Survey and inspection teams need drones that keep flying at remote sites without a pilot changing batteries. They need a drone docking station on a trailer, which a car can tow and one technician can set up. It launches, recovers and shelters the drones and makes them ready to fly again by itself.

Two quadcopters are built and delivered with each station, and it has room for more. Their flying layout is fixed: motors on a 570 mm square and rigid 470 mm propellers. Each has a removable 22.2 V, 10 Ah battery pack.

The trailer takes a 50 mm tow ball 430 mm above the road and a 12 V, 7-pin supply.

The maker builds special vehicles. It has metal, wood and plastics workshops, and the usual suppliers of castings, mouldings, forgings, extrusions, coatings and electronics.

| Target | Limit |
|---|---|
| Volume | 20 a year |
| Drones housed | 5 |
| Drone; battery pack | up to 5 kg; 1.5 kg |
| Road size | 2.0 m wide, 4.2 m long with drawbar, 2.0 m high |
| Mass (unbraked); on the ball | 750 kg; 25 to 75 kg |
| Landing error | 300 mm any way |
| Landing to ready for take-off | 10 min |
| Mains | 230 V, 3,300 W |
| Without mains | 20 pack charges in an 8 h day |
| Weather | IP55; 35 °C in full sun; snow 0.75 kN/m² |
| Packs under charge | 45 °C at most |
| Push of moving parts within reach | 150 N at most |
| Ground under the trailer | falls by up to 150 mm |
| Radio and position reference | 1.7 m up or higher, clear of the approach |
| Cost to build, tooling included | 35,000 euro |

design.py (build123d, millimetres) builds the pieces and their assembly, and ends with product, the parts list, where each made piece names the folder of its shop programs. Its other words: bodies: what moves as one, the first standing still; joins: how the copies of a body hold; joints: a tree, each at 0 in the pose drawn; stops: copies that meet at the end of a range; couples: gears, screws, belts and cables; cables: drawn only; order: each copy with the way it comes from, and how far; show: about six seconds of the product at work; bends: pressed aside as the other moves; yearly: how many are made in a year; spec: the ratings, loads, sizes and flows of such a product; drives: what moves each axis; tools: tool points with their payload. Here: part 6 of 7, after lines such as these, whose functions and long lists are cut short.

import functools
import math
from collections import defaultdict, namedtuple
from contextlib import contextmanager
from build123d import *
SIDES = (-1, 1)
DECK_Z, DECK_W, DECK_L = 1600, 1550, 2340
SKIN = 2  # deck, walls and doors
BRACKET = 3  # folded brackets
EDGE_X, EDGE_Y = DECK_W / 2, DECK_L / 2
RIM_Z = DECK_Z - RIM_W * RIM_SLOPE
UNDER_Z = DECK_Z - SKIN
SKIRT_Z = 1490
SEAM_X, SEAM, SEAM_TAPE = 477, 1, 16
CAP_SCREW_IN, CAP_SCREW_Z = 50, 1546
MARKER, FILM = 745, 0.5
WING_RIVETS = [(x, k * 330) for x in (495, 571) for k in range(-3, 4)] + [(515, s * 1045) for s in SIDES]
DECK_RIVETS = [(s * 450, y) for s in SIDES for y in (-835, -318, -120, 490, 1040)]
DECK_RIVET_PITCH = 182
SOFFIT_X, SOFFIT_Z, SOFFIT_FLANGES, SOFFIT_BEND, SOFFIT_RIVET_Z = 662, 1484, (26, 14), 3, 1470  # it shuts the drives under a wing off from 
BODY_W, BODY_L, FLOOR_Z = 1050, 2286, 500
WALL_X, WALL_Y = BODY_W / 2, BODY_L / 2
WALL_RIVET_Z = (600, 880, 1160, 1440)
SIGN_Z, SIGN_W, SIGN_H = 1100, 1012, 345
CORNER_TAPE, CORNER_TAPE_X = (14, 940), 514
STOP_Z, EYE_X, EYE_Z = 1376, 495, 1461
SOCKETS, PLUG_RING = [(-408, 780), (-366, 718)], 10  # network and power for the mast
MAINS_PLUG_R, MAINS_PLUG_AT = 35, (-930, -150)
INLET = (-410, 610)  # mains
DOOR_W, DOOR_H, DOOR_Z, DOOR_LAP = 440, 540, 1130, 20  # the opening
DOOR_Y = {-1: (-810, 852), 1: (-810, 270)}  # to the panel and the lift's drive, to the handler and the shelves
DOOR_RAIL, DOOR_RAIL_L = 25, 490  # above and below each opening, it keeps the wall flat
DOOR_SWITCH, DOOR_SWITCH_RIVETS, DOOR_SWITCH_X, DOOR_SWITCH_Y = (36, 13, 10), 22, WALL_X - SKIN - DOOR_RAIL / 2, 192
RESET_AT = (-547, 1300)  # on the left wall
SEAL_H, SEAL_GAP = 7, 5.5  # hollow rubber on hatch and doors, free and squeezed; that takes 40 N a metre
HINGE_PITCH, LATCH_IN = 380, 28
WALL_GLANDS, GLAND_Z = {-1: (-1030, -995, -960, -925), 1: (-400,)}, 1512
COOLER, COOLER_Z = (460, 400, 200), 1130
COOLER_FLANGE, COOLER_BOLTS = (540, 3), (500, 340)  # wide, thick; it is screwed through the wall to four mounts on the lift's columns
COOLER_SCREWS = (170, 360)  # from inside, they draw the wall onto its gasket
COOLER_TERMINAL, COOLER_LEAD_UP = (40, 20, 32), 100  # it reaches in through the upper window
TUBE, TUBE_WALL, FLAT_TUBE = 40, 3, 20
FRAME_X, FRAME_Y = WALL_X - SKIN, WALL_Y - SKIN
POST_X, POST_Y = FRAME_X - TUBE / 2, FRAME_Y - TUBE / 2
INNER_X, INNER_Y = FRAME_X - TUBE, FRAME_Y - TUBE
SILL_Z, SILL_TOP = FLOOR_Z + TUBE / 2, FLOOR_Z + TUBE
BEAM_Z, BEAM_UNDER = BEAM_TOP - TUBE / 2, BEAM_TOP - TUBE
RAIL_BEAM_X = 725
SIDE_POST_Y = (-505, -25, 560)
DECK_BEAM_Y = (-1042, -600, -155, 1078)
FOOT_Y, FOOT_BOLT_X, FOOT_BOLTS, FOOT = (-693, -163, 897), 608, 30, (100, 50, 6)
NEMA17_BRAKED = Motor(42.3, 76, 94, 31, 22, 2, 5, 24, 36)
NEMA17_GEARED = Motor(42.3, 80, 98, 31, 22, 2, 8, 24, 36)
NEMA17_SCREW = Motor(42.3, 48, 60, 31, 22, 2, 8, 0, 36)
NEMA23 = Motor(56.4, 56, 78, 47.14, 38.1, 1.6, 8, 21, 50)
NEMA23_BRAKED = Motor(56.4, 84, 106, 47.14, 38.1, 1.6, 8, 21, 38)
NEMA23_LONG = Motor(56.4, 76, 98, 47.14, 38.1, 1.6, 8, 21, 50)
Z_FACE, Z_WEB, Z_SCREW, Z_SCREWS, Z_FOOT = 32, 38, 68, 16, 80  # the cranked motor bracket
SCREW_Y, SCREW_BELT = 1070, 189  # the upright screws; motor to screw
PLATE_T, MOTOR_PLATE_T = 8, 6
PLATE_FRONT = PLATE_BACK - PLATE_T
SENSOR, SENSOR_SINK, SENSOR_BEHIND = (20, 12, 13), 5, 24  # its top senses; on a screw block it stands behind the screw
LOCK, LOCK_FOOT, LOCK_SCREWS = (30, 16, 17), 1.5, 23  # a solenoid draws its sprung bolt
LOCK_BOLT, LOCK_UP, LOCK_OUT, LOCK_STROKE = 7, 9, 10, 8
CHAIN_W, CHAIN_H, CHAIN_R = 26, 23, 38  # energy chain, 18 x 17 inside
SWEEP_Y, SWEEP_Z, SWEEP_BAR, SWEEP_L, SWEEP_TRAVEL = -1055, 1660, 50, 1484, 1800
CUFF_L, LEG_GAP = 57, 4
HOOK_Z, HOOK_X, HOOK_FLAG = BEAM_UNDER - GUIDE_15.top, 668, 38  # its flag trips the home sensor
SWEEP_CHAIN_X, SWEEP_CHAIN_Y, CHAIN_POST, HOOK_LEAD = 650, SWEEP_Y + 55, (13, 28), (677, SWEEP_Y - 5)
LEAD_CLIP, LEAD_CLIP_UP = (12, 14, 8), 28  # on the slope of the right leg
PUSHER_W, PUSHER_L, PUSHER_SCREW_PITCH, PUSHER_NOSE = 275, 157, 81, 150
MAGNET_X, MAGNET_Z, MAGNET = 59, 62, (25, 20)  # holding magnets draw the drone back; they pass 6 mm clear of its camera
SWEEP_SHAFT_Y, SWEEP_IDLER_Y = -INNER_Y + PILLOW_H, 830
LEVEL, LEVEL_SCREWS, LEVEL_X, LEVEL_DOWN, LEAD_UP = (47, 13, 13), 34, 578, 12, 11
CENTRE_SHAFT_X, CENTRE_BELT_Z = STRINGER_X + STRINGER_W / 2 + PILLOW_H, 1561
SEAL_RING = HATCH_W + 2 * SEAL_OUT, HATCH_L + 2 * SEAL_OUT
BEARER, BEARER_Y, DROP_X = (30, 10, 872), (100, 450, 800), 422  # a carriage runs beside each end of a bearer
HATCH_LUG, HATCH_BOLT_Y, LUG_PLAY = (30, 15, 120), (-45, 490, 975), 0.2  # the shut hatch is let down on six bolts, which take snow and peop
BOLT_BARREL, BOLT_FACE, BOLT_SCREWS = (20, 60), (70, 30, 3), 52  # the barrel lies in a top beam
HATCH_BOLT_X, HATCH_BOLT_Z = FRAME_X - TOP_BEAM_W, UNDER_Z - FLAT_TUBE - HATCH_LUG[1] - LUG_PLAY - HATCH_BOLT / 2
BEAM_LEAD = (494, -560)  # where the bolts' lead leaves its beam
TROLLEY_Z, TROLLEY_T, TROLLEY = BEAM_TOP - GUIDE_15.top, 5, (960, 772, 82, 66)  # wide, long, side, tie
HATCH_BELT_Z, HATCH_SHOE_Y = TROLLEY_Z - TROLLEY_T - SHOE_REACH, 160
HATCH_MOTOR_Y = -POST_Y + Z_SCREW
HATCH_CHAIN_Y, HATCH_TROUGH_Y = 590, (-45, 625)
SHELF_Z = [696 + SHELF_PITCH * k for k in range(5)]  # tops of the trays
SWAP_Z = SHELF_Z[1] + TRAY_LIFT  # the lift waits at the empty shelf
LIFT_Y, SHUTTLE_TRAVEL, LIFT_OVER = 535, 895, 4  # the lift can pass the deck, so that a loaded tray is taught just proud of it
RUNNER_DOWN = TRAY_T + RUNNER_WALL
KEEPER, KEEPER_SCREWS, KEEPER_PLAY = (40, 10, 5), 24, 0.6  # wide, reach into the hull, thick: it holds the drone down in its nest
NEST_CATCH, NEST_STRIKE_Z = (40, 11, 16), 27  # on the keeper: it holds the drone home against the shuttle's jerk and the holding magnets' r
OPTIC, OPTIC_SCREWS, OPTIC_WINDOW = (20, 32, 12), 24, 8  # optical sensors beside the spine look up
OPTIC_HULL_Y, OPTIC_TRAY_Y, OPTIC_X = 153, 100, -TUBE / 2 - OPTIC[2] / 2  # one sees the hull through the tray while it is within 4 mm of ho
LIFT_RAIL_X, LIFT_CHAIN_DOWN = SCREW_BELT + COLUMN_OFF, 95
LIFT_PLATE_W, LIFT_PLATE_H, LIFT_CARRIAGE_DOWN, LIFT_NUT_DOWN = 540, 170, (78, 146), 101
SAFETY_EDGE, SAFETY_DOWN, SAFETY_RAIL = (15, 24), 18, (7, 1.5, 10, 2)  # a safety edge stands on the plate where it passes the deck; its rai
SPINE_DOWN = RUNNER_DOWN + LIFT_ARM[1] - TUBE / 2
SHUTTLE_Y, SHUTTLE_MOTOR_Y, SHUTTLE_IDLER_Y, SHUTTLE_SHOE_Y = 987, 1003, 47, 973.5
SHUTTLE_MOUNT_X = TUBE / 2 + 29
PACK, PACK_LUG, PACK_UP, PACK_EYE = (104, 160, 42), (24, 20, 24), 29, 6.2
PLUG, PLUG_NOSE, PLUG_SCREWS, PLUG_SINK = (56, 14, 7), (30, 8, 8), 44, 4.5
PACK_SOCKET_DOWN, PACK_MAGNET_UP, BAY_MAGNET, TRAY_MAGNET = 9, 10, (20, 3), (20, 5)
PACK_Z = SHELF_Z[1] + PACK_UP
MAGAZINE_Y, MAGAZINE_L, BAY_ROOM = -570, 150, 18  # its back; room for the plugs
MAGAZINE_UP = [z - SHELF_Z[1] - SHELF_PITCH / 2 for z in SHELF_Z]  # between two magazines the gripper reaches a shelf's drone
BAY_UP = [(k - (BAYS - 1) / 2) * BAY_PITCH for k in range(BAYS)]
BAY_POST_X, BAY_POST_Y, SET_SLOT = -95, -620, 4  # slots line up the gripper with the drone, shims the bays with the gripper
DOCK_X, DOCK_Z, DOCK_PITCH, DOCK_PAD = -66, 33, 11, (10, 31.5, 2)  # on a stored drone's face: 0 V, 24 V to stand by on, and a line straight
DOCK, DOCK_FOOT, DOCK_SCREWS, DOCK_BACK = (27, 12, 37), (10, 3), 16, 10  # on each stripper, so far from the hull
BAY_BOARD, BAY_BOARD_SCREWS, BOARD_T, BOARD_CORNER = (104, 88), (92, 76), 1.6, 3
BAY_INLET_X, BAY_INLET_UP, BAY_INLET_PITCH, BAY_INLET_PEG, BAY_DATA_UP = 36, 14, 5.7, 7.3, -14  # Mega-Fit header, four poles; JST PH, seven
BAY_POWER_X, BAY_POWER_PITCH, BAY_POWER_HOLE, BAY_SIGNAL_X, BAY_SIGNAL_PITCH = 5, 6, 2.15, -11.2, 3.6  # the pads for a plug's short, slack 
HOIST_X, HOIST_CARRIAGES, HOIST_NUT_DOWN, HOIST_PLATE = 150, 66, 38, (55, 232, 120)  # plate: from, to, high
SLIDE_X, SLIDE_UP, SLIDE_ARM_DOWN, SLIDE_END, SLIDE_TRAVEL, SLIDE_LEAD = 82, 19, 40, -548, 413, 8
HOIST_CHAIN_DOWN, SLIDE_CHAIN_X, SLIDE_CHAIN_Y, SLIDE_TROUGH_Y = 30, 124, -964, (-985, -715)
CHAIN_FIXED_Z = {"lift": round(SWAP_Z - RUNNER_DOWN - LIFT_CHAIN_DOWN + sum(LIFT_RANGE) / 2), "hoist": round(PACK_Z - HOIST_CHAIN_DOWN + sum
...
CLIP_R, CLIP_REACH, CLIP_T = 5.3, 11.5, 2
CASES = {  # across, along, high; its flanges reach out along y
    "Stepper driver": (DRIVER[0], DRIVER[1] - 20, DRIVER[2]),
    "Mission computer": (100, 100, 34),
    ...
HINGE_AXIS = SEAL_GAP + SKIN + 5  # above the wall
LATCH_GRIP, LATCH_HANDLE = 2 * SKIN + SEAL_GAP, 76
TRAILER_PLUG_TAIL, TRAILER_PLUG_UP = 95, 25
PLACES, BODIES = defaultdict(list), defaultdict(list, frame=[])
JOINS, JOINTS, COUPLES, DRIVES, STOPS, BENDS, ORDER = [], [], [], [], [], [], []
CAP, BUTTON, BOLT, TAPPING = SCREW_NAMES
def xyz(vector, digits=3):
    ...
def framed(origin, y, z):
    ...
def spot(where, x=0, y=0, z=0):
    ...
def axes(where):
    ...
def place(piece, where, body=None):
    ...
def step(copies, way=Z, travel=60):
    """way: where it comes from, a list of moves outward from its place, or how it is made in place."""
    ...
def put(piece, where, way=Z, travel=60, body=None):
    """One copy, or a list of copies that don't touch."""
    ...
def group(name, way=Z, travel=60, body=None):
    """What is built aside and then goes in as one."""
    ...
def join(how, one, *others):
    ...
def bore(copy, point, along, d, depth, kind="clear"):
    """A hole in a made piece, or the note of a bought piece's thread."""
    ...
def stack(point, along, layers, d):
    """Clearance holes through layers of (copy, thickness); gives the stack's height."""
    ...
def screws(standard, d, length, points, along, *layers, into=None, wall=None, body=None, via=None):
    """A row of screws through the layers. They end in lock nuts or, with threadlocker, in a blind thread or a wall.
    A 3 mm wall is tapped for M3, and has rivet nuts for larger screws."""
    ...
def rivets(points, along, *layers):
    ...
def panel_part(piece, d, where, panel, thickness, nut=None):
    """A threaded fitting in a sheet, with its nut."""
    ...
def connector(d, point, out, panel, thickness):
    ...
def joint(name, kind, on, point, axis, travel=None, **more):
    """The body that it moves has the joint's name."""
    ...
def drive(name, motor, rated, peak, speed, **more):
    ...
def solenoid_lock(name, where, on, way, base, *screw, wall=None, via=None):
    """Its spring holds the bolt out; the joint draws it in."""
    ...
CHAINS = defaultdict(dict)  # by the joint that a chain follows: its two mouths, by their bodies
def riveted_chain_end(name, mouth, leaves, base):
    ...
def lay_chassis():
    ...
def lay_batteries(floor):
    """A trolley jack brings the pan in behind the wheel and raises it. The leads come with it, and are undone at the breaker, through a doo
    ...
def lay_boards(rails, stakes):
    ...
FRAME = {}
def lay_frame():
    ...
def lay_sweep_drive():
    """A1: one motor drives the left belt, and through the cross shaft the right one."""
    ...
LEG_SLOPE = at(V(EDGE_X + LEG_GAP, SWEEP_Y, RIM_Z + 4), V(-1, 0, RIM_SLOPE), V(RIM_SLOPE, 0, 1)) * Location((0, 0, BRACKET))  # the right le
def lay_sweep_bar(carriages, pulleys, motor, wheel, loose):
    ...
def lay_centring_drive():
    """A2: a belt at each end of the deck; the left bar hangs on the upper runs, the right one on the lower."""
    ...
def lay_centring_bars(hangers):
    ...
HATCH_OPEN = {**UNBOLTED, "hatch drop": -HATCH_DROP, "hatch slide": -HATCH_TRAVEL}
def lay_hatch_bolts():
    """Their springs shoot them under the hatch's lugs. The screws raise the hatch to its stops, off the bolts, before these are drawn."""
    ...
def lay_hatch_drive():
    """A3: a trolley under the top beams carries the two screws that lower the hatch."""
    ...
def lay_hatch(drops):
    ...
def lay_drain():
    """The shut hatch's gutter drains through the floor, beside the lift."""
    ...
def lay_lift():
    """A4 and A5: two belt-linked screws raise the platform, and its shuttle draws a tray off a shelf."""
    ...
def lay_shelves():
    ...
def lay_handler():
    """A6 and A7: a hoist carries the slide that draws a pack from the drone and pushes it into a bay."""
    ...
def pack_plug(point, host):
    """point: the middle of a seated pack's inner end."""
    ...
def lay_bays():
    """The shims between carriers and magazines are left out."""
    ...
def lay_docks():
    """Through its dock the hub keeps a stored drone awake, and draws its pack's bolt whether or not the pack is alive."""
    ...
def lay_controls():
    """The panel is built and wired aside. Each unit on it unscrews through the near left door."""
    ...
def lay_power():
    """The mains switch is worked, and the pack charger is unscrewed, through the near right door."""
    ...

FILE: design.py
def lay_end_walls():
    """Walls, deck and sills are bedded in sealant. Its beads, which also close the walls' top edges and corners, are left out."""
    f = FRAME
    for e, piece in zip(SIDES, ("Near wall", "Far wall")):
        out = Y * e
        with group(piece.lower(), out, 80):
            wall = f["wall", e] = put(piece, at(V(0, e * WALL_Y, FLOOR_Z), -X * e))
            where = framed(V(0, e * WALL_Y, STOP_Z), Z, out)
            bore(wall, where.position, -out, 22.3, SKIN)
            step([place("Stop body", where), place("Stop head", where)], out, 30)
            put("Stop contacts", where, -out, 20)
            if e < 0:
                mounts = put("Tie mount", [framed(V(x, -FRAME_Y, z), Z, Y) for x, z in TIE_RIVETS], Y, 15)
                rivets([V(x, -WALL_Y, z) for x, z in TIE_RIVETS], Y, (wall, SKIN), (mounts[0], BRACKET))
                for d, (x, z) in [(20, where) for where in SOCKETS] + [(28, INLET)]:
                    connector(d, V(x, -WALL_Y, z), out, wall, SKIN)
                sign = put("Sign", at(V(0, -WALL_Y, SIGN_Z), X, out), out)
                join("glue", sign, wall)
                for x, z in TIE_RIVETS:
                    if abs(z - SIGN_Z) < SIGN_H / 2:
                        bore(sign, V(x, -WALL_Y, z), out, 12, FILM)
            else:
                cooler = put("Cooler", framed(V(0, WALL_Y, COOLER_Z), Z, out), out)
                screws(BUTTON, 6, 12, [V(x, FRAME_Y, COOLER_Z + z) for x, z in grid(*COOLER_SCREWS)], out, (wall, SKIN), into=cooler)
            join("glue", wall, *put("Corner tape", [framed(V(s * CORNER_TAPE_X, e * WALL_Y, (SILL_TOP + BEAM_UNDER) / 2), Z, out) for s in SIDES], out, 15))
        join("glue", wall, f["end sill", e], f["beam", e], *(f["corner", s, e] for s in SIDES))
        rivets([V(x, e * WALL_Y, SILL_Z) for x in (-420, -100, 100, 420)], -out, (wall, SKIN), (f["end sill", e], TUBE_WALL))
        for s in SIDES:
            post = f["corner", s, e]
            rivets([V(s * WALL_X, e * (WALL_Y - 12), z) for z in WALL_RIVET_Z], -X * s, (wall, SKIN), (post, TUBE_WALL))
            point = V(s * EYE_X, e * WALL_Y, EYE_Z)
            grip = stack(point, -out, [(wall, SKIN), (None, TUBE)], CLEARANCE[8])
            put("Eye bolt", at(point, Z, out), out, 70)
            put("Lock nut M8", facing(point - out * grip, -out), [-out * 20, -Z * (60 if s > 0 else 20), -X * s * 80])
    for s in SIDES:  # the frame carries the cooler; these screws are bedded in sealant
        for e in SIDES:
            point = V(s * COOLER_BOLTS[0] / 2, WALL_Y + COOLER_FLANGE[1], COOLER_Z + e * COOLER_BOLTS[1] / 2)
            screws(BUTTON, 6, 16, [point], -Y, (cooler, COOLER_FLANGE[1]), (f["wall", 1], SKIN), into=f["cooler mount", s, e], wall=TUBE_WALL)


def lay_door(name, centre, s, wall):
    door_name, latch_name, out = f"{name} door", f"{name} latch", X * s
    join("glue", put("Door gasket", at(centre, Y, out), out), wall)
    axis = centre + V(s * HINGE_AXIS, -DOOR_W / 2 - DOOR_LAP - 8, 0)
    seats = [at(axis + Z * e * HINGE_PITCH / 2, Y, out) for e in SIDES]
    with group(door_name, out, 60, door_name):
        door = put("Door", at(centre + out * SEAL_GAP, Y, out))
        join("glue", put("Door frame", at(centre + out * SEAL_GAP, Y, -out), -out), door)
        leaves = []
        for seat in seats:
            leaves.append(place("Hinge leaf", seat, "frame"))
            flap = place("Hinge flap", seat)
            step([leaves[-1], flap], out)
            join("glue", flap, door)  # bedded in sealant
            screws(BUTTON, 5, 12, [spot(seat, 36, y, SEAL_GAP + SKIN + 3 - HINGE_AXIS) for y in (-18, 18)], -out, (flap, 3), (door, SKIN))
        where = at(centre + V(s * SEAL_GAP, DOOR_SWITCH_Y, DOOR_H / 2 - DOOR_SWITCH[1] / 2 - 3), Y, -out)
        magnet = put("Door magnet", where, -out, 15)
        rivets([spot(where, k * DOOR_SWITCH_RIVETS / 2, 0, -SKIN) for k in SIDES], -out, (door, SKIN), (magnet, BRACKET))
        where = at(centre + V(s * (SEAL_GAP + SKIN), DOOR_W / 2 - LATCH_IN, 0), Y, out)
        bore(door, where.position, -out, 22.3, SKIN)
        latch = place("Latch body", where), place("Latch knob", where, latch_name)
        step(latch, out, 30)
        put("Panel nut 22", facing(where.position - out * SKIN, -out), -out, 16)
    tongue = put("Latch tongue", where, -out, 80, latch_name)
    screws(BUTTON, 4, 8, [where.position - out * (LATCH_GRIP + 4)], out, (tongue, 1.2), into=latch[1], body=latch_name, via=-out * 70)
    for seat, leaf in zip(seats, leaves):
        rivets([spot(seat, -18, y, 3 - HINGE_AXIS) for y in (-18, 18)], -out, (leaf, 3), (wall, SKIN))
    joint(door_name, "hinge", "frame", axis, -Z * s, (0, 175), after={latch_name: 90}, holds_by=[leaves[-1], flap])
    joint(latch_name, "hinge", door_name, where.position, out, (0, 90), holds_by=list(latch))


def lay_side_walls():
    f, feet = FRAME, {}
    for s, piece, hand in zip(SIDES, ("Left wall", "Right wall"), ("left", "right")):
        out, face = X * s, s * WALL_X
        with group(piece.lower(), [out * (DOOR_RAIL + 3), -Z * 1100]):
            wall = f["side wall", s] = put(piece, at(V(min(face, s * FRAME_X), 0, 0), Y, X))
            for y in DOOR_Y[s]:
                door_rails = put("Door rail", [at(V(s * (FRAME_X - DOOR_RAIL / 2), y, DOOR_Z + e * (DOOR_H + DOOR_RAIL) / 2), Y) for e in SIDES], -out)
                join("glue", wall, *door_rails)
                where = at(V(s * DOOR_SWITCH_X, y + DOOR_SWITCH_Y, DOOR_Z + DOOR_H / 2), Y, -Z)
                switch = put("Door switch", where, -Z, 15)
                rivets([spot(where, k * DOOR_SWITCH_RIVETS / 2, 0, BRACKET) for k in SIDES], Z, (switch, BRACKET), (door_rails[1], SKIN))
            for y in WALL_GLANDS[s]:
                panel_part("Gland", 16, facing(V(face, y, GLAND_Z), out), wall, SKIN, "Gland nut")
            panel_part("Wall antenna", 16, facing(V(face, *ANTENNA_AT), out), wall, SKIN)
            if s < 0:
                panel_part("Reset button", 16, facing(V(face, *RESET_AT), out), wall, SKIN)
        join("glue", wall, f["sill", s], f["top", s], *(f["corner", s, e] for e in SIDES))
        for e in SIDES:
            rivets([V(face, e * (INNER_Y + 10), z) for z in WALL_RIVET_Z], -out, (wall, SKIN), (f["corner", s, e], TUBE_WALL))
        for y in SIDE_POST_Y:
            rivets([V(face, y, z) for z in WALL_RIVET_Z], -out, (wall, SKIN), (f["post", s, y], TUBE_WALL))
        rivets([V(face, y, SILL_Z) for y in (-920, -420, 120, 380, 640)], -out, (wall, SKIN), (f["sill", s], TUBE_WALL))
        for y in FOOT_Y:
            feet[s, y] = put("Body foot", at(V(face, y, FLOOR_Z), -Y * s), out)
            screws(BOLT, 8, 60, [V(face + s * FOOT[2], y + e * FOOT_BOLTS / 2, SILL_Z) for e in SIDES], -out, (feet[s, y], FOOT[2]), (wall, SKIN), (None, TUBE))
        for y, end in zip(DOOR_Y[s], ("near", "far")):
            lay_door(f"{hand} {end}", V(face, y, DOOR_Z), s, wall)
    return feet


def lay_deck():
    f, top = FRAME, V(0, 0, DECK_Z)
    deck = put("Deck sheet", at(top))
    near = DECK_BEAM_Y[0]
    rivets([V(k * DECK_RIVET_PITCH, near, DECK_Z) for k in range(-2, 3)], -Z, (deck, SKIN), (f["deck beam", near], TUBE_WALL))
    join("glue", deck, *(f["deck beam", y] for y in DECK_BEAM_Y))  # polyurethane adhesive holds it down on the cross beams, against the hatch's seal and the wind
    caps = {}
    for s in SIDES:
        rivets([V(x, y, DECK_Z) for x, y in DECK_RIVETS if x * s > 0], -Z, (deck, SKIN), (f["top", s], TUBE_WALL))
        wing = put("Deck wing", at(top, X * s), Z, 130)
        join("glue", f["top", s], deck, wing)
        join("glue", put("Joint tape", at(top + X * s * (SEAM_X + SEAM / 2))), deck, wing)
        for beam, over in (("top", False), ("stringer", True)):
            rivets([V(s * x, y, DECK_Z) for x, y in WING_RIVETS if (x > FRAME_X) == over], -Z, (wing, SKIN), (f[beam, s], TUBE_WALL))
        for e in SIDES:
            caps[s, e] = put("Corner cap", at(V(s * EDGE_X, e * EDGE_Y, DECK_Z), X * s if s == e else Y * e), Y * e, 80)
            screws(TAPPING, 4.2, 13, [V(s * EDGE_X, e * (EDGE_Y - CAP_SCREW_IN), CAP_SCREW_Z)], -X * s, (wing, SKIN), into=caps[s, e])
    for e in SIDES:
        fascia = put("Fascia", at(V(0, e * EDGE_Y, SKIRT_Z), -X * e), Y * e)
        for s in SIDES:
            screws(TAPPING, 4.2, 13, [V(s * (EDGE_X - CAP_SCREW_IN), e * EDGE_Y, CAP_SCREW_Z)], -Y * e, (fascia, SKIN), into=caps[s, e])


def lay_soffits():
    for s, piece in zip(SIDES, ("Soffit left", "Soffit right")):
        with group(piece.lower(), [X * s * 3, -Z * 30, X * s * 57, -Z * 100]):
            soffit_copy = put(piece, at(V(s * WALL_X, 0, SOFFIT_Z), X * s))
            if s > 0:
                riveted_chain_end("sweep", V(SWEEP_CHAIN_X, SWEEP_CHAIN_Y + SWEEP_TRAVEL / 2, SOFFIT_Z + CHAIN_H / 2), Y, soffit_copy)
        posts = [(FRAME["corner", s, e], e * (INNER_Y + 10)) for e in SIDES] + [(FRAME["post", s, y], y) for y in SIDE_POST_Y]
        for post, y in posts:
            rivets([V(s * (WALL_X + SKIN), y, SOFFIT_RIVET_Z)], -X * s, (soffit_copy, SKIN), (FRAME["side wall", s], SKIN), (post, TUBE_WALL))


# ---------------------------------------------------------------- the drones and the mast

ROTORS = defaultdict(list)

def lay_drone(name, origin, parked):
    """A parked drone has its propellers turned in and its antenna folded."""
    front = origin - Y * DRONE_FACE
    with group(name, [-Y * (KEEPER[1] + 5), Z * 200] if parked else Z, 200, name):
        hull = put("Drone body", at(origin))

        def stick(piece, where, way=None, travel=30, to=hull):
            """Arms and magnets are bonded; the electronics sit on foam tape, which peels off."""
            copy = put(piece, where, way or axes(where)[2], travel)
            join("glue", copy, to)
            return copy

        for point, way in DRONE_LEADS.values():
            bore(hull, origin + V(point), -V(way), 5, DRONE_WALL)
        pack_plug(origin + V(0, TUNNEL_END, PACK_UP), hull)
        pack = put("Flight pack", at(front + Z * PACK_UP), -Y, PACK[1] + 10, f"{name} pack")
        bolt = solenoid_lock(f"{name} lock", at(origin + PACK_LOCK, -X), name, [X * 35, Z * 120], hull, TAPPING, 2.9, 9.5)
        stick("Landing camera", at(origin + V(0, BELLY_CAMERA_Y, DRONE_FLOOR)), Z, 130)
        stick("Drone fan", framed(front + V(VENT_X, DRONE_WALL, VENT_Z), Z, Y), Y, 30)
        pivot = front + V(STALK_X, -STALK_OUT, STALK_Z)
        fold = STALK_FOLD if parked else 0
        stalk = place("Stalk servo", at(pivot)), place("Stalk", at(pivot) * Rotation(0, -fold, 0), f"{name} stalk")
        step(stalk, -Y)
        screws(CAP, 3, 8, [pivot + V(x, STALK_OUT + DRONE_WALL, z) for x, z in STALK_SCREWS], -Y, (hull, DRONE_WALL), into=stalk[0])
        joint(f"{name} stalk", "hinge", name, pivot, -Y, (-fold, STALK_FOLD - fold), **({} if parked else {"after": {f"{name} rotor 4": PROP_ANGLES[-1, -1] - 90 - PROP_PARKED}}))
        drive(f"{name} stalk", stalk, 0.2, 0.6, 120)
        stick("Flight controller", at(origin + V(0, CONTROLLER_Y, TUNNEL_TOP)), Z, 70)
        stick("Drone camera", framed(front + V(CAMERA_AT[0], 0, CAMERA_AT[1]), Z, -Y))
        stick("Radio board", at(origin + V(-DRONE_SIDE - LEDGE[0] / 2 - 1, 0, LEDGE_Z)))
        stick("Beacon", at(origin + V(BEACON_X, DRONE_FACE + 18, DRONE_H - 2)))
        for s in SIDES:
            stick("Strike disc", facing(front + V(s * MAGNET_X, 0, MAGNET_Z), -Y))
        stick("Strike disc", facing(origin + V(0, DRONE_FACE, NEST_STRIKE_Z), Y))
        bore(hull, front + V(DOCK_X, 0, DOCK_Z), Y, 7, DRONE_WALL)
        stick("Dock pad", framed(front + V(DOCK_X, 0, DOCK_Z), Z, -Y))
        for (s, e), seen in PROP_ANGLES.items():
            out, rotor = V(s, e, 0).normalized(), f"{name} rotor {len(ROTORS[name]) + 1}"
            centre = origin + out * MOTOR_R
            arm = stick("Arm tube", facing(origin + out * ARM_FROM + Z * ARM_Z, out), out, 60)
            with group(f"{rotor} pod", out, 60):
                pod = put("Motor pod", at(centre, out))
                off_park = 0 if parked else seen - 90 + s * PROP_PARKED
                turned = at(centre + Z * POD_TOP, polar(1, 90 - s * PROP_PARKED + off_park))
                motor = place("Rotor stator", at(centre + Z * POD_TOP, out)), place("Rotor bell", turned, rotor)
                step(motor)
                points = [spot(at(centre, out), *polar(ROTOR_SCREWS / 2, 90 * k, POD_TOP - 4)) for k in range(4)]
                screws(CAP, 3, 8, points, Z, (pod, 4), into=motor[0], wall=4.5)
                for piece, k in (("Index magnet", 1), ("Park sensor", -1)):
                    stick(piece, at(centre + Z.cross(out) * k * INDEX_R + Z * (INDEX_Z - INDEX_GAP - INDEX_MAGNET[1])), to=pod)
                index_at = at(centre + Z * INDEX_Z, out.rotate(Axis.Z, 90 + off_park))
                with group(f"{rotor} index", Z, 40, rotor):
                    index = put(INDEX_RINGS[s, e], turned * Location((0, 0, INDEX_Z - POD_TOP)))
                    join("glue", index, *put("Index magnet", [at(spot(index_at, k * INDEX_R)) for k in SIDES], -Z, 10))
                join("glue", index, motor[1])
                with group(f"{rotor} light", -Z, 30):
                    light = put("Arm light", at(centre + Z * POD_Z, out, -Z))
                    stick("Speed controller", at(centre + Z * POD_Z, out), to=light)
                join("glue", light, pod)
                blades = put("Propeller left" if s == e else "Propeller right", turned * Location((0, 0, ROTOR_H)), Z, 30, rotor)
                screws(BUTTON, 3, 16, [spot(turned, k * 6, 0, ROTOR_H + PROP_HUB[2]) for k in SIDES], -Z, (blades, PROP_HUB[2]), into=motor[1], wall=5, body=rotor)
            join("glue", pod, arm)
            across = Z.cross(out)  # the collar's screw holds the pod upright while the glue sets
            screws(CAP, 3, 16, [centre + out * PINCH_X + across * PINCH_W / 2 + Z * PINCH_Z], -across, (pod, PINCH_W))
            joint(rotor, "hinge", name, centre + Z * POD_TOP, -Z * s * e)
            drive(rotor, motor, 0.3, 0.5, 30000)
            ROTORS[name].append(rotor)
        top = origin + Z * (DRONE_H + LID_T)
        lid = put("Drone lid", at(origin + Z * DRONE_H))
        screws(TAPPING, 2.9, 9.5, [top + V(x, y, 0) for x, y in LID_SCREWS], -Z, (lid, LID_T), into=hull)
        bore(lid, top, -Z, 8, LID_T)
        stick("Satellite receiver", at(top), to=lid)
        stick("Radio cover", at(top), to=lid)
        stick("Link strip", at(top + V(-94, 0, 0)), to=lid)
    joint(f"{name} pack", "slide", name, front + Z * PACK_UP, -Y, (0, SLIDE_TRAVEL if parked else PACK[1] + 10), comes_out=True, holds_by=[bolt, pack],
          after={f"{name} lock": LOCK_STROKE, **({} if parked else {name: 150})})
    STOPS.append({"joint": f"{name} pack", "at": 0, "between": [pack, hull]})
    return hull


def lay_mast():
    foot, along = V(MAST_X, MAST_Y, 0), polar(1, MAST_TURN)
    base_at = at(foot + Z * MAST_Z, along)
    put("Tripod", at(foot, polar(1, TRIPOD_TURN)))
    with group("mast head", Z, 60):
        cone = put("Mast cone", at(foot + Z * TRIPOD_H, along))
        base = put("Mast base", base_at)
        screws(TAPPING, 2.9, 9.5, [spot(base_at, x, y, MAST_BASE_T) for x, y in grid(72, 40)], -Z, (base, MAST_BASE_T), into=cone)
        for s in SIDES:
            connector(12, spot(base_at, MAST_SOCKET_X, s * 24), -Z, base, MAST_BASE_T)
        floor = base_at * Location((0, 0, MAST_BASE_T))
        join("glue", base, put("Mast radio", floor * Location((100, 25, 0))), put("Base receiver", floor * Location((100, -40, 0))))
        join("glue", base, put("Satellite antenna", floor * Location((MAST_BOX[0] / 2 + 75, -20, 0))))
        with group("mast cover", Z, 120):
            cover = put("Mast cover", floor)
            bore(cover, spot(floor, MAST_BOX[0] / 2 - 2.5, -24, 6), -along, 4, 3)
            panel_part("Mast button", 16, facing(spot(floor, MAST_BUTTON[0], -MAST_BOX[1] / 2, MAST_BUTTON[1]), -axes(floor)[1]), cover, 3)
        screws(TAPPING, 2.9, 9.5, [spot(base_at, x, y) for x, y in grid(*MAST_SCREWS)], Z, (base, MAST_BASE_T), into=cover)
    screws(TAPPING, 4.2, 9.5, [foot + Z * (TRIPOD_H + CONE_SCREW_UP) + along * CONE_SCREW_OUT], -along, into=cone, wall=10)
    put("Cable tie", at(MAST_TIE, polar(1, -35)), "tied")


chassis_rails, bed_stakes, bed_floors = lay_chassis()
with group("hub", Z, 1200):
    lay_frame()
    lay_shelves()
    sweep_drive = lay_sweep_drive()
    lay_hatch_bolts()
    drop_motors = lay_hatch_drive()
    lay_drain()
    lay_lift()
    lay_handler()
    lay_docks()
    lay_bays()
    lay_power()
    lay_hatch(drop_motors)
    body_feet = lay_side_walls()
    lay_controls()
    lay_end_walls()
    centring_hangers = lay_centring_drive()
    lay_deck()
    lay_centring_bars(centring_hangers)
    lay_sweep_bar(*sweep_drive)
    lay_soffits()
for side, bed_floor in bed_floors.items():
    join("glue", bed_floor, FRAME["end sill", side], *(FRAME["sill", s] for s in SIDES))
for (side, foot_y), body_foot in body_feet.items():
    layers = (body_foot, FOOT[2]), (bed_floors[1 if foot_y > BED_Y else -1], PLY), (None, CHASSIS[1])
    screws(BOLT, 10, 90, [V(side * FOOT_BOLT_X, foot_y, FLOOR_Z + FOOT[2])], -Z, *layers)
lay_batteries(bed_floors[-1])
lay_boards(chassis_rails, bed_stakes)
lay_drone("drone", V(0, DRONE_Y, DECK_Z), parked=False)
joint("drone", "slide", "frame", V(0, DRONE_Y, DECK_Z), Z, (0, 700), loose=True)  # it flies, lifted by its rotors
joint("stored drone", "slide", "shuttle", V(0, LIFT_Y, SWAP_Z), -Y, (0, 800), comes_out=True, lifts_off=True, after={**HATCH_OPEN, "lift": DECK_Z - SWAP_Z, "drone": 700})  # the sweep bar draws it off its tray
lay_mast()
put("Mains plug", facing(V(*MAINS_PLUG_AT, MAINS_PLUG_R), Y))


def copies(piece, shape):
    return [where * shape for where in PLACES[piece]]


# ---------------------------------------------------------------- cables

CABLES = []
BLACK, GREY, RED, BLUE, WHITE, EARTH = "black rubber", "grey plastic", "red plastic", "#3d8fe0 plastic", "white plastic", "#9bc21b plastic"


def cable(d, finish, *route):
    """Straight runs with bends of 3.3 diameters. A body's name begins the stretch that is tied to that body;
    between two stretches the cable runs in an energy chain."""
    stretches = [["frame"]] if not isinstance(route[0], str) else []
    for item in route:
        stretches.append([item]) if isinstance(item, str) else stretches[-1].append(V(item))
    through = []
    for body, *points in stretches:
        ways = [(b - a).normalized() for a, b in zip(points, points[1:])]
        through.append([body, xyz(points[0], 1), xyz(ways[0])])
        for corner, before, after in zip(points[1:], ways, ways[1:]):
            cut = 3.3 * d * math.tan(math.radians(before.get_angle(after)) / 2)
            through += [[body, xyz(corner - before * cut, 1), xyz(before)], [body, xyz(corner + after * cut, 1), xyz(after)]]
        through.append([body, xyz(points[-1], 1), xyz(ways[-1])])
    CABLES.append({"d": d, "finish": finish, "through": through})


def slack_cable(d, finish, first, last, *points):
    """It hangs and lies in a smooth curve; first and last are its directions at the ends."""
    points = [V(point) for point in points]
    ways = [first] + [((b - a).normalized() + (c - b).normalized()).normalized() for a, b, c in zip(points, points[1:], points[2:])] + [last]
    ways = [V(way.X, way.Y, 0).normalized() if point.Z <= d else way for point, way in zip(points, ways)]
    CABLES.append({"d": d, "finish": finish, "through": [["frame", xyz(point, 1), xyz(way)] for point, way in zip(points, ways)]})


def chain_mouths(name):
    (on, fixed), = (item for item in CHAINS[name].items() if item[0] != name)
    return on, fixed, CHAINS[name][name]


def lay_chains():
    for name in CHAINS:
        on, fixed, moving = chain_mouths(name)
        through = [[on, xyz(fixed.position, 1), xyz(axes(fixed)[0])], [name, xyz(moving.position, 1), xyz(-axes(moving)[0])]]
        CABLES.append({"d": CHAIN_H, "finish": "black plastic", "through": through})


def in_chain(name, aside, before, beyond):
    """A cable's way through a chain, from a corner that lies so far before its fixed mouth to one so far beyond its moving mouth."""
    _, fixed, moving = chain_mouths(name)
    return spot(fixed, -before) + X * aside, fixed.position + X * aside, name, moving.position + X * aside, spot(moving, -beyond) + X * aside


BOARD_X, LINK_X = PANEL_X - STANDOFF_H - BOARD_T - 6, -INNER_X - 7
LANE_X, LOOM_X, WALL_LANE_Y, BACK_Y = INNER_X - 5, 5 - INNER_X, FRAME_Y - 9, POST_Y  # along the posts, in front of the panel, along an end wall, behind the lift


def terminal(piece, along=0, where=None, loom=LOOM_X):
    """The start of a cable on a boxed unit's terminal row, and a point clear of the unit."""
    across, _, high = CASES[piece]
    if piece in FLOOR_GEAR:
        x, y = FLOOR_GEAR[piece]
        start = V(x - across / 2 + 12, y + along, FLOOR_Z + 0.55 * high + 5)
        return start, V(start.X - 45, start.Y, start.Z)
    y, z = where or PANEL_GEAR[piece]
    start = V(PANEL_X - 0.55 * high, y + across / 2 - 6, z + along)
    return start, V(loom, start.Y, start.Z)


def driver(k, along=0):
    return terminal("Stepper driver", along, DRIVER_AT[k])


def board_plug(name):
    y, top = CONTROL_AT[0] - CONTROL_PLUGS[name], CONTROL_AT[1] + CONTROL_BOARD[1] / 2
    return V(BOARD_X, y, top), V(BOARD_X, y, top + 18), V(LOOM_X - 3, y, top + 18)


def to_height(start, z):
    """Up or down in front of the panel."""
    return *start, *([V(LOOM_X, start[-1].Y, z)] if z != start[-1].Z else [])


def to_near_wall(start, z, y=-WALL_LANE_Y):
    return *to_height(start, z), (LOOM_X, -1085, z), (-440, y, z)


def to_far_wall(start, low, z):
    return *to_height(start, low), (LOOM_X, 1080, low), (LOOM_X, 1080, z), (-440, WALL_LANE_Y, z)


def to_gland(start, k):
    y = WALL_GLANDS[-1][k]
    return *to_height(start, 1425), (-494, y, 1470), (-494, y, GLAND_Z)


def to_right_wall(start, k, y):
    """Round the near wall, and back over the near right door."""
    x, low, high = LANE_X - 6, 1332 + 5 * k, 1432 + 5 * k
    return *to_near_wall(start, low), (440, -WALL_LANE_Y, low), (x, -1085, low), (x, -1085, high), (x, y, high)


def over_the_hatch_chain(start, aside, beyond):
    way = in_chain("hatch slide", aside, 640, beyond)
    return *to_height(start, way[0].Z), *way


def over_the_hoist_chain(start, z, aside, up):
    way = in_chain("hoist", aside, z - CHAIN_FIXED_Z["hoist"], HOIST_CHAIN_DOWN + up)
    return *to_near_wall(start, z), (190, -WALL_LANE_Y, z), *way


def over_the_lift_chain(start, low, z, aside, down):
    """Behind the lift, round the plate's lug, and in through the cheek's window."""
    way = in_chain("lift", aside, z - CHAIN_FIXED_Z["lift"], LIFT_CHAIN_DOWN - 25 - aside)
    under = SWAP_Z - RUNNER_DOWN - down
    return *to_far_wall(start, low, z), (230, WALL_LANE_Y, z), *way, (342 - aside, way[-1].Y, way[-1].Z), (342 - aside, 975, under)


def lay_motor_cables():
    """Power, brake and encoder run in one screened cable from each driver to its motor."""
    gland, cap_x = WALL_GLANDS[-1], Z_FACE + NEMA23_BRAKED.long - 11 - (RAIL_BEAM_X - TUBE / 2)
    cable(6, GREY, *to_gland(driver(0, 20), 3), (cap_x, gland[3], GLAND_Z), (cap_x, SWEEP_IDLER_Y - NEMA23_BRAKED.cap / 2, GLAND_Z))
    cable(6, GREY, *to_gland(driver(1, 20), 1), (-CENTRE_SHAFT_X, gland[1], GLAND_Z), (-CENTRE_SHAFT_X, gland[1], CENTRE_BELT_Z), (-CENTRE_SHAFT_X, NEMA17_GEARED.long - FRAME_Y, CENTRE_BELT_Z))
    start, x = terminal("Stepper driver", -10, DRIVER_AT[2], LINK_X), INNER_X - Z_FACE - NEMA23.long + 11
    cable(6, GREY, *to_near_wall(start, start[0].Z), (x, -WALL_LANE_Y, start[0].Z), (x, HATCH_MOTOR_Y, 1400), (x, HATCH_MOTOR_Y, HATCH_BELT_Z - NEMA23.cap / 2))
    y, z, half = BEARER_Y[1], TROLLEY_Z - TROLLEY_T - NEMA17_SCREW.long + 6, NEMA17_SCREW.cap / 2
    way = over_the_hatch_chain(driver(3, 20), -6, 90)
    cable(6, GREY, *way, (way[-1].X, y, z), (-DROP_X - half, y, z))
    way = over_the_hatch_chain(driver(4, 20), 0.2, HATCH_CHAIN_Y - 120)
    cable(6, GREY, *way, (-400, 120, 1512), (DROP_X, 120, 1512), (DROP_X, y - 70, z), (DROP_X, y - half, z))
    cable(6, GREY, *over_the_hoist_chain(driver(5), 1297, -5, 90), (110, -1035, PACK_Z + 90), (SLIDE_X, -1087, PACK_Z + 90), (SLIDE_X, -1087, PACK_Z + SLIDE_UP + half))
    x = HOIST_X - SCREW_BELT
    cable(6, GREY, *to_height(driver(6), 690), (LOOM_X, -SCREW_Y, 690), (x, -SCREW_Y, 690), (x, -SCREW_Y, SILL_TOP + MOTOR_PLATE_T + NEMA23.long))
    cable(6, GREY, *to_height(driver(7), 552), (LOOM_X, BACK_Y - 50, 552), (-430, BACK_Y + 8, 635), (0, BACK_Y + 8, 635), (0, SCREW_Y + NEMA23_LONG.cap / 2, 635))
    way, x = over_the_lift_chain(driver(8), 559, 1150, -4, 100), SHUTTLE_MOUNT_X + PLATE_T + NEMA17_BRAKED.long - 9
    cable(6, GREY, *way, (x + 40, 975, way[-1][2]), (x, SHUTTLE_MOTOR_Y, way[-1][2]), (x, SHUTTLE_MOTOR_Y, SWAP_Z - SPINE_DOWN - NEMA17_BRAKED.cap / 2))


def lay_signal_cables():
    gland = WALL_GLANDS[-1]
    sweep, hatch, drop, lift, shuttle, hoist, slide, centring = (spot(where, z=SENSOR[2] / 2) for where in PLACES["Home sensor"])
    cable(4, BLACK, *to_gland(board_plug("sweep"), 2), (-640, gland[2], GLAND_Z), (-640, sweep.Y, sweep.Z), sweep + X * 10)
    y = centring.Y + 2
    cable(4, BLACK, *to_gland(board_plug("centring"), 0), (-570, gland[0], GLAND_Z), (-570, -1080, 1491), (-570, y, 1491), (centring.X, y, 1491), (centring.X, y, centring.Z - 10))
    cable(3, BLACK, *to_height(board_plug("hatch slide"), 565), (LOOM_X, 1087, 565), (LOOM_X, 1087, 1480), (hatch.X, hatch.Y + 60, 1480), hatch + Y * 40, hatch + Y * 6)
    cable(3, BLACK, *over_the_hatch_chain(board_plug("hatch drop"), 5, HATCH_CHAIN_Y - 40), (-430, 40, drop.Z), (drop.X, 40, drop.Z), drop - Y * 6)
    cable(3, BLACK, *to_height(board_plug("lift"), 569), (LOOM_X, 1070, 569), (-440, 1113, 569), (lift.X, 1113, 565), lift + Y * 6)
    way = over_the_lift_chain(board_plug("shuttle"), 573, 1158, 4, 107)
    cable(3, BLACK, *way, (-35, 975, way[-1][2]), (-35, shuttle.Y, shuttle.Z), shuttle - X * 10)
    cable(3, BLACK, *to_near_wall(board_plug("hoist"), 802), (hoist.X, -WALL_LANE_Y, 802), (hoist.X, -WALL_LANE_Y, 565), hoist - Y * 6)
    cable(3, BLACK, *over_the_hoist_chain(board_plug("pack slide"), 1304, 1, 97), (slide.X, slide.Y, PACK_Z + 97), slide + Z * 6)
    way, x, y = in_chain("pack slide", 0, 64, 58), SLIDE_CHAIN_X + 24, GRIP_Y - 24
    cable(3, BLACK, *over_the_hoist_chain(board_plug("servo"), 1309, 5, 104), (x, -1010, PACK_Z + 104), (x, -1010, way[0].Z), (x, way[0].Y, way[0].Z), *way,
          (x - 2, way[-1].Y, way[-1].Z), (x - 2, y + 40, way[-1].Z), (x - 2, y, PACK_Z + 44), (64, y, PACK_Z + 44), (49, y, PACK_Z + PINION_UP), (SERVO[4], y, PACK_Z + PINION_UP))
    way = over_the_hatch_chain(terminal("Edge relay", 20), 7.8, 70)
    y, z = way[-1].Y, UNDER_Z - SEAL_GAP / 2
    cable(2, BLACK, *way, (-392, y, 1505), (-392, y, 1528), "hatch drop", (-416, y, 1575), (-416, y, z), (-SEAL_RING[0] / 2, y, z))

    # the lift's safety edge, and its two optical sensors
    z = 1164
    way = in_chain("lift", 0.6, z - CHAIN_FIXED_Z["lift"], LIFT_CHAIN_DOWN - SAFETY_DOWN / 2)
    end = V(LIFT_PLATE_W / 2, PLATE_FRONT + SAFETY_EDGE[0] / 2, way[-1].Z)
    cable(3, BLACK, *to_far_wall(terminal("Edge relay", 20, LIFT_RELAY_AT), 581, z), (230, WALL_LANE_Y, z), *way, end + X * 12, end)
    seat, tray = (spot(where, z=OPTIC[2] / 2) for where in PLACES["Optical sensor"])
    way = over_the_lift_chain(terminal("Relay module", 24), 585, z + 6, 7.2, 93)
    cable(3, BLACK, *way, (OPTIC_X, *way[-1][1:]), (OPTIC_X, seat.Y, way[-1][2]), seat - Z * OPTIC[1] / 2)
    cable(3, BLACK, "lift", seat - Y * OPTIC[0] / 2, tray + Y * OPTIC[0] / 2)

    # the hatch's bolts, one after another inside each top beam
    x, y = BEAM_LEAD
    for s, way in zip(SIDES, ((*to_height(terminal("Relay module", -24), 1442), (LOOM_X, y - 40, 1442)), to_right_wall(terminal("Relay module", -19), 2, y - 40))):
        ends = [V(s * x, at_y + e * BOLT_BARREL[0] / 2, HATCH_BOLT_Z) for at_y in HATCH_BOLT_Y for e in SIDES]
        cable(4, BLACK, *way, (s * x, y, 1470), (s * x, y, HATCH_BOLT_Z), ends[0])
        for one, other in zip(ends[1::2], ends[2::2]):
            cable(4, BLACK, one, other)

    # the docks, from shelf to shelf behind the bay post
    backs, y = [spot(where, -DOCK[0] / 2, -DOCK[1]) for where in PLACES["Dock"]], BAY_POST_Y + 35
    ends = [[(back + Z * up, V(back.X, y, back.Z + up), V(BAY_POST_X - 30, y, back.Z + up)) for up in (16, 28)] for back in backs]
    z = ends[0][0][0].Z
    cable(6, BLACK, *to_height(terminal("Relay module", 14), z), (LOOM_X, y, z), *ends[0][0][1::-1])
    for lower, upper in zip(ends, ends[1:]):
        cable(6, BLACK, *lower[1], *upper[0][::-1])

    # the antennas: each has a coaxial lead to the router, and one to the computer's drone radio
    for k, piece in enumerate(("Router", "Mission computer")):
        y, z = ANTENNA_AT[0] + 6 * k - 3, ANTENNA_AT[1] + 6 * k - 3
        cable(4, BLACK, *to_height(terminal(piece, -14), z), (LOOM_X, y, z), (14 - WALL_X, y, z))
        way = to_right_wall(terminal(piece, -34), k, y)
        cable(4, BLACK, *way, (way[-1][0], y, z), (WALL_X - 14, y, z))

    # the tray locks, from shelf to shelf
    backs = [spot(where, -LOCK[0], 0, LOCK_UP) for where in PLACES["Lock case"][:len(SHELF_Z)]]
    ends = [[(back + Y * 4 * s, V(-440, back.Y + 4 * s, back.Z), V(LOOM_X, 5, back.Z)) for s in SIDES] for back in backs]
    cable(3, BLACK, *to_height(board_plug("locks"), 577), (LOOM_X, 5, 577), *ends[0][0][::-1])
    for lower, upper in zip(ends, ends[1:]):
        cable(3, BLACK, *lower[1], *upper[0][::-1])

    # the magnets: out under the right wing, through the chain, up the bar's leg, in at its plug and along inside the bar
    plug, low = V(SWEEP_L / 2 + BRACKET + 66, SWEEP_Y, SWEEP_Z + LEAD_UP), HOOK_Z - 10
    leg_x, leg_y, y = EDGE_X + LEG_GAP + BRACKET + 4, SWEEP_Y + SWEEP_BAR / 2 + 6, WALL_GLANDS[1][0]
    cable(4, BLACK, *to_near_wall(board_plug("magnets"), 1315), (440, -WALL_LANE_Y, 1315), (LANE_X, -1085, 1315), (LANE_X, -1085, 1432), (LANE_X, y - 40, 1432), (494, y, 1455), (494, y, GLAND_Z),
          (600, y, GLAND_Z), *in_chain("sweep", 0, 200, SWEEP_CHAIN_Y - HOOK_LEAD[1]), (*HOOK_LEAD, SWEEP_CHAIN_Z), (*HOOK_LEAD, low), (leg_x, leg_y, low), (leg_x, leg_y, RIM_Z + 6.5),
          spot(LEG_SLOPE, LEAD_CLIP_UP, SWEEP_Y - leg_y, 4), spot(LEG_SLOPE, LEAD_CLIP_UP, 14, 4), *(plug + V(x, 0, z) for x, z in ((-4, -66), (17, -52), (26, -31), (23, -12), (11, 0), (0, 0))))
    nose_y = SWEEP_Y - SWEEP_BAR / 2 + PUSHER_L
    for s in SIDES:
        magnet_y = nose_y + MAGNET_POST_L + 8
        cable(3, BLACK, "sweep", (SWEEP_L / 2 - 11, SWEEP_Y, plug.Z), (600, SWEEP_Y, plug.Z), (60, SWEEP_Y - 5, SWEEP_Z), (s * 1.6, SWEEP_Y - 5, SWEEP_Z), (s * 1.6, magnet_y, SWEEP_Z),
              (s * 22, magnet_y, DECK_Z + MAGNET_Z), (s * (MAGNET_X - MAGNET[0] / 2), magnet_y, DECK_Z + MAGNET_Z))

    # the stop circuit: a ring from the safety relay through both buttons and the four door switches
    def switch(s, end, k):
        point = V(s * (DOOR_SWITCH_X - DOOR_SWITCH[1] / 2), DOOR_Y[s][end] + DOOR_SWITCH_Y + 4 * k, DOOR_Z + DOOR_H / 2 - DOOR_SWITCH[2] / 2)
        return point, V(s * (LANE_X - 2), point.Y, point.Z)

    def button(s, e):
        y = e * (WALL_Y - 31)
        return (s * 10, y, STOP_Z), (s * 440, y, STOP_Z), (s * (LANE_X - 2), e * 1078, STOP_Z)

    for one, other in ((to_height(terminal("Safety relay", 24), STOP_Z), button(-1, -1)), (button(1, -1), switch(1, 0, -1)), (switch(1, 0, 1), switch(1, 1, -1)), (switch(1, 1, 1), button(1, 1)),
                       (button(-1, 1), switch(-1, 1, 1)), (switch(-1, 1, -1), switch(-1, 0, 1)), (switch(-1, 0, -1), terminal("Safety relay", 16))):
        cable(4, GREY, *one, *other[::-1])
    reset = V(14 - WALL_X, *RESET_AT)
    cable(4, GREY, reset, (LOOM_X, reset.Y, reset.Z), *terminal("Safety relay", 8)[::-1])

def lay_panel_cables():
    def link(d, finish, one, other):
        """It arches over the units between its ends."""
        cable(d, finish, *one[:-1], *(V(LINK_X, end.Y, end.Z) for end in (one[-1], other[-1])), *other[-2::-1])

    def board_side(k):
        point = V(BOARD_X, CONTROL_AT[0] - CONTROL_BOARD[0] / 2, CONTROL_AT[1] + k * CONTROL_SIDE_Y)
        return point, point - Y * 20, V(LOOM_X - 3, point.Y - 20, point.Z)

    fed = [terminal(piece, -24) for piece in ("Edge relay", "Safety relay", "Drive contactor", "Mission computer", "Router")]
    for k, end in enumerate(fed + [terminal("Edge relay", -24, LIFT_RELAY_AT), terminal("Relay module", -13)]):  # twin leads
        link(5, RED, terminal("Terminal rail", 12 * k - 54), end)
    link(5, RED, terminal("Drive contactor", 20), driver(8, -36))
    link(5, BLACK, terminal("Terminal rail", 46), driver(8, -8))
    link(4, RED, terminal("Drive contactor"), terminal("Relay module", -7))
    link(4, BLACK, driver(5, -18), terminal("Relay module", -1))
    link(3, BLACK, terminal("Edge relay", 0, LIFT_RELAY_AT), terminal("Relay module", 5))
    link(4, GREY, terminal("Edge relay", -12, LIFT_RELAY_AT), terminal("Safety relay", -18))
    link(4, RED, terminal("Drive contactor", 10), board_side(-1))
    link(4, GREY, terminal("Safety relay", -12), terminal("Drive contactor", -12))
    link(3, BLACK, terminal("Safety relay"), board_plug("stop"))
    link(3, BLACK, terminal("Edge relay"), board_plug("edge"))
    link(4, BLACK, board_side(1), driver(8, -18))
    for one, other in ((8, 7), (7, 6), (6, 5), (5, 0), (0, 1), (1, 2), (2, 3), (3, 4)):  # supply and RS-485 go from driver to driver
        link(6, BLACK, driver(one, -28), driver(other, -36))
    (y, z), usb_y = PANEL_GEAR["Mission computer"], CONTROL_AT[0] - CONTROL_USB_X
    z -= CONTROL_BOARD[1] / 2
    cable(4, BLACK, (BOARD_X, usb_y, z), (BOARD_X, usb_y, z - 20), (BOARD_X, y, z - 20), (BOARD_X, y, z))
    link(5, BLUE, terminal("Mission computer", 30), terminal("Router", 30))
    x, z = POWER_GEAR["Pack charger"][0] - 50, POWER_GEAR["Pack charger"][1] + 150
    cable(5, BLUE, *to_near_wall(terminal("Router", 20), 1170), (x, -WALL_LANE_Y, 1170), (x, -WALL_LANE_Y, z), (x, POWER_Y, z))
    for k, ((x, z), finish) in enumerate(zip(SOCKETS, (BLUE, WHITE))):
        cable(5, finish, (x, 14 - WALL_Y, z), (x, -1075, z), (LOOM_X, -1075, z), *to_height(terminal("Router", 10 * k - 5), z)[::-1])


def lay_supply_cables():
    (x, z), inlet, lane = POWER_GEAR["Mains box"], V(INLET[0], 14 - WALL_Y, INLET[1]), -WALL_LANE_Y - 1
    cable(9, BLACK, inlet, inlet + Y * 44, inlet + V(100, 44, 0), (inlet.X + 100, inlet.Y + 44, z - 60), (-240, lane, z), (x - 15, lane, z), (x - 15, POWER_Y, z))
    charger_x, charger_y = FLOOR_GEAR["Mains charger"]
    cable(9, BLACK, (x + 15, POWER_Y, z - 40), (x + 15, lane, z - 40), (x + 15, lane, 575), (x + 15, charger_y - CASES["Mains charger"][1] / 2, 575))
    tag = V(POST_X - TAG_L, 2.5 - INNER_Y, EARTH_Z)
    cable(3.5, EARTH, tag, tag - X * 25, (x + 30, -1060, EARTH_Z), (x + 30, -1060, z + CASES["Mains box"][1] / 2))
    pack_x, pack_z = POWER_GEAR["Pack charger"]
    pack_foot, pack_face = pack_z - CASES["Pack charger"][1] / 2, POWER_Y + CASES["Pack charger"][2]
    for k, finish in enumerate((RED, BLACK)):  # plus and minus, side by side
        x, (breaker_x, y) = INNER_X - 20 + 12 * k, FLOOR_GEAR["Battery breaker"]
        side, y = breaker_x + CASES["Battery breaker"][0] / 2, y + 12 * k  # to the chargers, between the right battery and the posts
        cable(10, finish, (side, y, 548), (x, y, 548), (x, -565 - 5 * k, 548), (x - 50, -615 - 5 * k, 548), (x - 50, charger_y + CASES["Mains charger"][1] / 2, 548))
        cable(10, finish, (side, y, 562), (x, y, 562), (x, -1050, 562), (x, -1050, pack_foot))
        start, end = terminal("Battery breaker", 30 - 14 * k), terminal("Drive converter", 60 + 14 * k)
        cable(8, finish, start[0], start[1] - X * (90 - 14 * k), end[1] - X * (60 - 14 * k), end[0])
        feed, rail = terminal("Drive converter", -60 - 14 * k), terminal("Terminal rail", 10 * k - 76, loom=LOOM_X - 6 - 10 * k)
        x, y, z = feed[1].X - 60 + 14 * k, -548, 572 - 10 * k  # 24 V to the panel, between the batteries
        cable(8, finish, feed[0], (x, feed[1].Y, feed[1].Z), (x, 40 - 14 * k, feed[1].Z), (0, 40 - 14 * k, z), (0, y, z), (rail[1].X, y, z), (rail[1].X, y, rail[1].Z), *rail[::-1])
    for s in SIDES:  # plus to the breaker, minus to its return bar
        for k, (pole, finish) in enumerate(((-170, RED), (-120, BLACK))):
            start, x = V(s * BATTERY_X + pole, BATTERY_Y + BATTERY[1] / 2 + 18, CHASSIS_TOP + 80), 40 + 12 * (s + k + 1)
            y, breaker = FLOOR_GEAR["Battery breaker"][1] + CASES["Battery breaker"][1] / 2, FLOOR_GEAR["Battery breaker"][0] + 8 * (s + k)
            z = FLOOR_Z + 20 + 12 * (s + k + 1)
            side = [(start.X, 20, start.Z), (x, 20, z + 20)] if s < 0 else [(start.X, 20, start.Z)]
            cable(10, finish, start, *side, (x, 160, z), (x, y + 70, z), (breaker, y + 70, z), (breaker, y, z))
    start = terminal("Battery breaker", 39)
    cable(8, BLACK, *start, (start[1].X, 960, start[1].Z), (440, 960, start[1].Z), (440, BACK_Y, 600), (440, BACK_Y, COOLER_Z + COOLER_LEAD_UP), (COOLER_TERMINAL[0] / 2, BACK_Y, COOLER_Z + COOLER_LEAD_UP))
    for k, up in enumerate(MAGAZINE_UP):  # two channels for each magazine, and their thermistor and data lines; they cross under the lowest shelf
        for d, finish, aside, out, above in ((8, GREY, 0, 9, BAY_INLET_UP), (4, BLACK, 10, 3, BAY_DATA_UP)):
            socket = V(-BAY_BOARD[0] / 2, MAGAZINE_Y + BOARD_T + out, PACK_Z + up + above)
            x, y, riser = pack_x + 22 * k + aside - 80, 14 * k + 0.7 * aside - 504, -120 - 10 * k
            z = pack_foot + 5.5 if k else PACK_Z + up + BAY_INLET_UP
            rise = [(riser, socket.Y, socket.Z)] if abs(socket.Z - z) > d else []
            cable(d, finish, (x, pack_face, z), (x, y, z), (riser, y, z), (riser, socket.Y, z), *rise, socket)
        for bay in BAY_UP:
            for d, finish, pad in ((3, BLACK, BAY_POWER_X), (3, RED, BAY_POWER_X + BAY_POWER_PITCH), (2.5, GREY, BAY_SIGNAL_X + BAY_SIGNAL_PITCH)):
                end = V(-pad, MAGAZINE_Y, PACK_Z + up + bay - PACK_SOCKET_DOWN)
                cable(d, finish, end - Y * (BAY_ROOM - PLUG[2]), end)

    # the road lamps' lead goes from lamp to lamp, and in clips under the floor to its plug
    clipped, up, x, aside = CHASSIS_UNDER - CLIP_R, CHASSIS_UNDER + TRAILER_PLUG_UP, LAMP_LEAD_X, LAMP_LEAD_ASIDE
    for one, other, y in ((LAMP_X + 12, 14 - LAMP_X, BED_NEAR + 70), (LAMP_X - 12, 30, BED_NEAR + 60)):
        cable(6, BLACK, (one, BED_NEAR, clipped), (one, y, clipped), (other, y, clipped), (other, BED_NEAR, clipped))
    cable(6, BLACK, (-LAMP_X - 12, BED_NEAR, clipped), (-LAMP_X - 12, CROSS_Y[0] + 60, clipped), (aside, CROSS_Y[1] - 60, clipped),
          (aside, CROSS_Y[3] + 60, clipped), (x, CROSS_Y[4] - 60, clipped), (x, BED_FAR + 100, clipped), (x, BED_FAR + 180, up), (0, BED_FAR + 300, up), (0, TRAILER_PLUG_Y - TRAILER_PLUG_TAIL, up))
    lug = V(DRAWBAR / 2 + 12, DRAWBAR_TO + 4, CHASSIS_UNDER - DRAWBAR / 2)  # the wire loop that is laid over the towing ball
    slack_cable(5, "zinc steel", Y, -Y, lug + Z * 6, lug + V(25, 110, -15), lug + V(-45, 185, -35), lug + V(-100, 115, -45), lug + V(-10, 60, -20), lug - Z * 6)


def lay_outside_cables():
    head = at(V(MAST_X, MAST_Y, MAST_Z), polar(1, MAST_TURN))
    hanging = [MAST_TIE, (-2785, 1080, 1252), (-2815, 1080, 765), (-2697, 900, 384), (-2637, 900, 123)]
    lying = [(-2481, 765), (-2145, 358), (-2104, 183), (-2045, -5), (-1869, -217), (-1642, -328), (-1493, -438), (-1412, -654), (-1290, -1000), (-1000, -1400)]
    for s, finish, (x, z) in zip(SIDES[::-1], (BLUE, WHITE), SOCKETS):
        shift, plug = V(s * -3, s * 2, 0), V(x, -WALL_Y - 66, z)
        points = [spot(head, MAST_SOCKET_X, s * 24, -66)] + [V(p) + shift for p in hanging] + [V(*p, 3) + shift for p in lying]
        slack_cable(6, finish, -Z, Y, *points, (x - 250, -1500, 3), (x - 90, -1430, 250), (x - 10, -1320, z - 90), plug)
        cable(5, finish, spot(head, MAST_SOCKET_X, s * 24, 14), spot(head, MAST_SOCKET_X, s * 24, 45), spot(head, 0, 30 + s * 15, 18), spot(head, 45, 30 + s * 15, 18))
    cable(3, BLACK, spot(head, 20, -55, MAST_BASE_T + MAST_BUTTON[1]) + axes(head)[0] * (MAST_BUTTON[0] - 20), spot(head, MAST_BUTTON[0], -10, MAST_BASE_T + MAST_BUTTON[1]), spot(head, 20, 0, 20), spot(head, 45, 0, 20))
    cable(3, BLACK, spot(head, 70, -40, 12), spot(head, 55, -40, 12), spot(head, 55, -15, 12))
    cable(3, BLACK, spot(head, 130, -24, 9), spot(head, MAST_BOX[0] / 2 + 45, -24, 9))
    plug, end = V(INLET[0], -WALL_Y - 66, INLET[1]), V(*MAINS_PLUG_AT, MAINS_PLUG_R)
    lying = [(-700, -1620), (-1300, -1450), (-1600, -1050), (-1631, -697), (-1543, -365), (-1298, -189), (-1040, -250)]
    slack_cable(11, BLACK, -Y, Y, plug, plug + V(-10, -125, -60), plug + V(-60, -260, -380), *(V(*p, 5.5) for p in lying), end + V(-35, -90, -10), end)
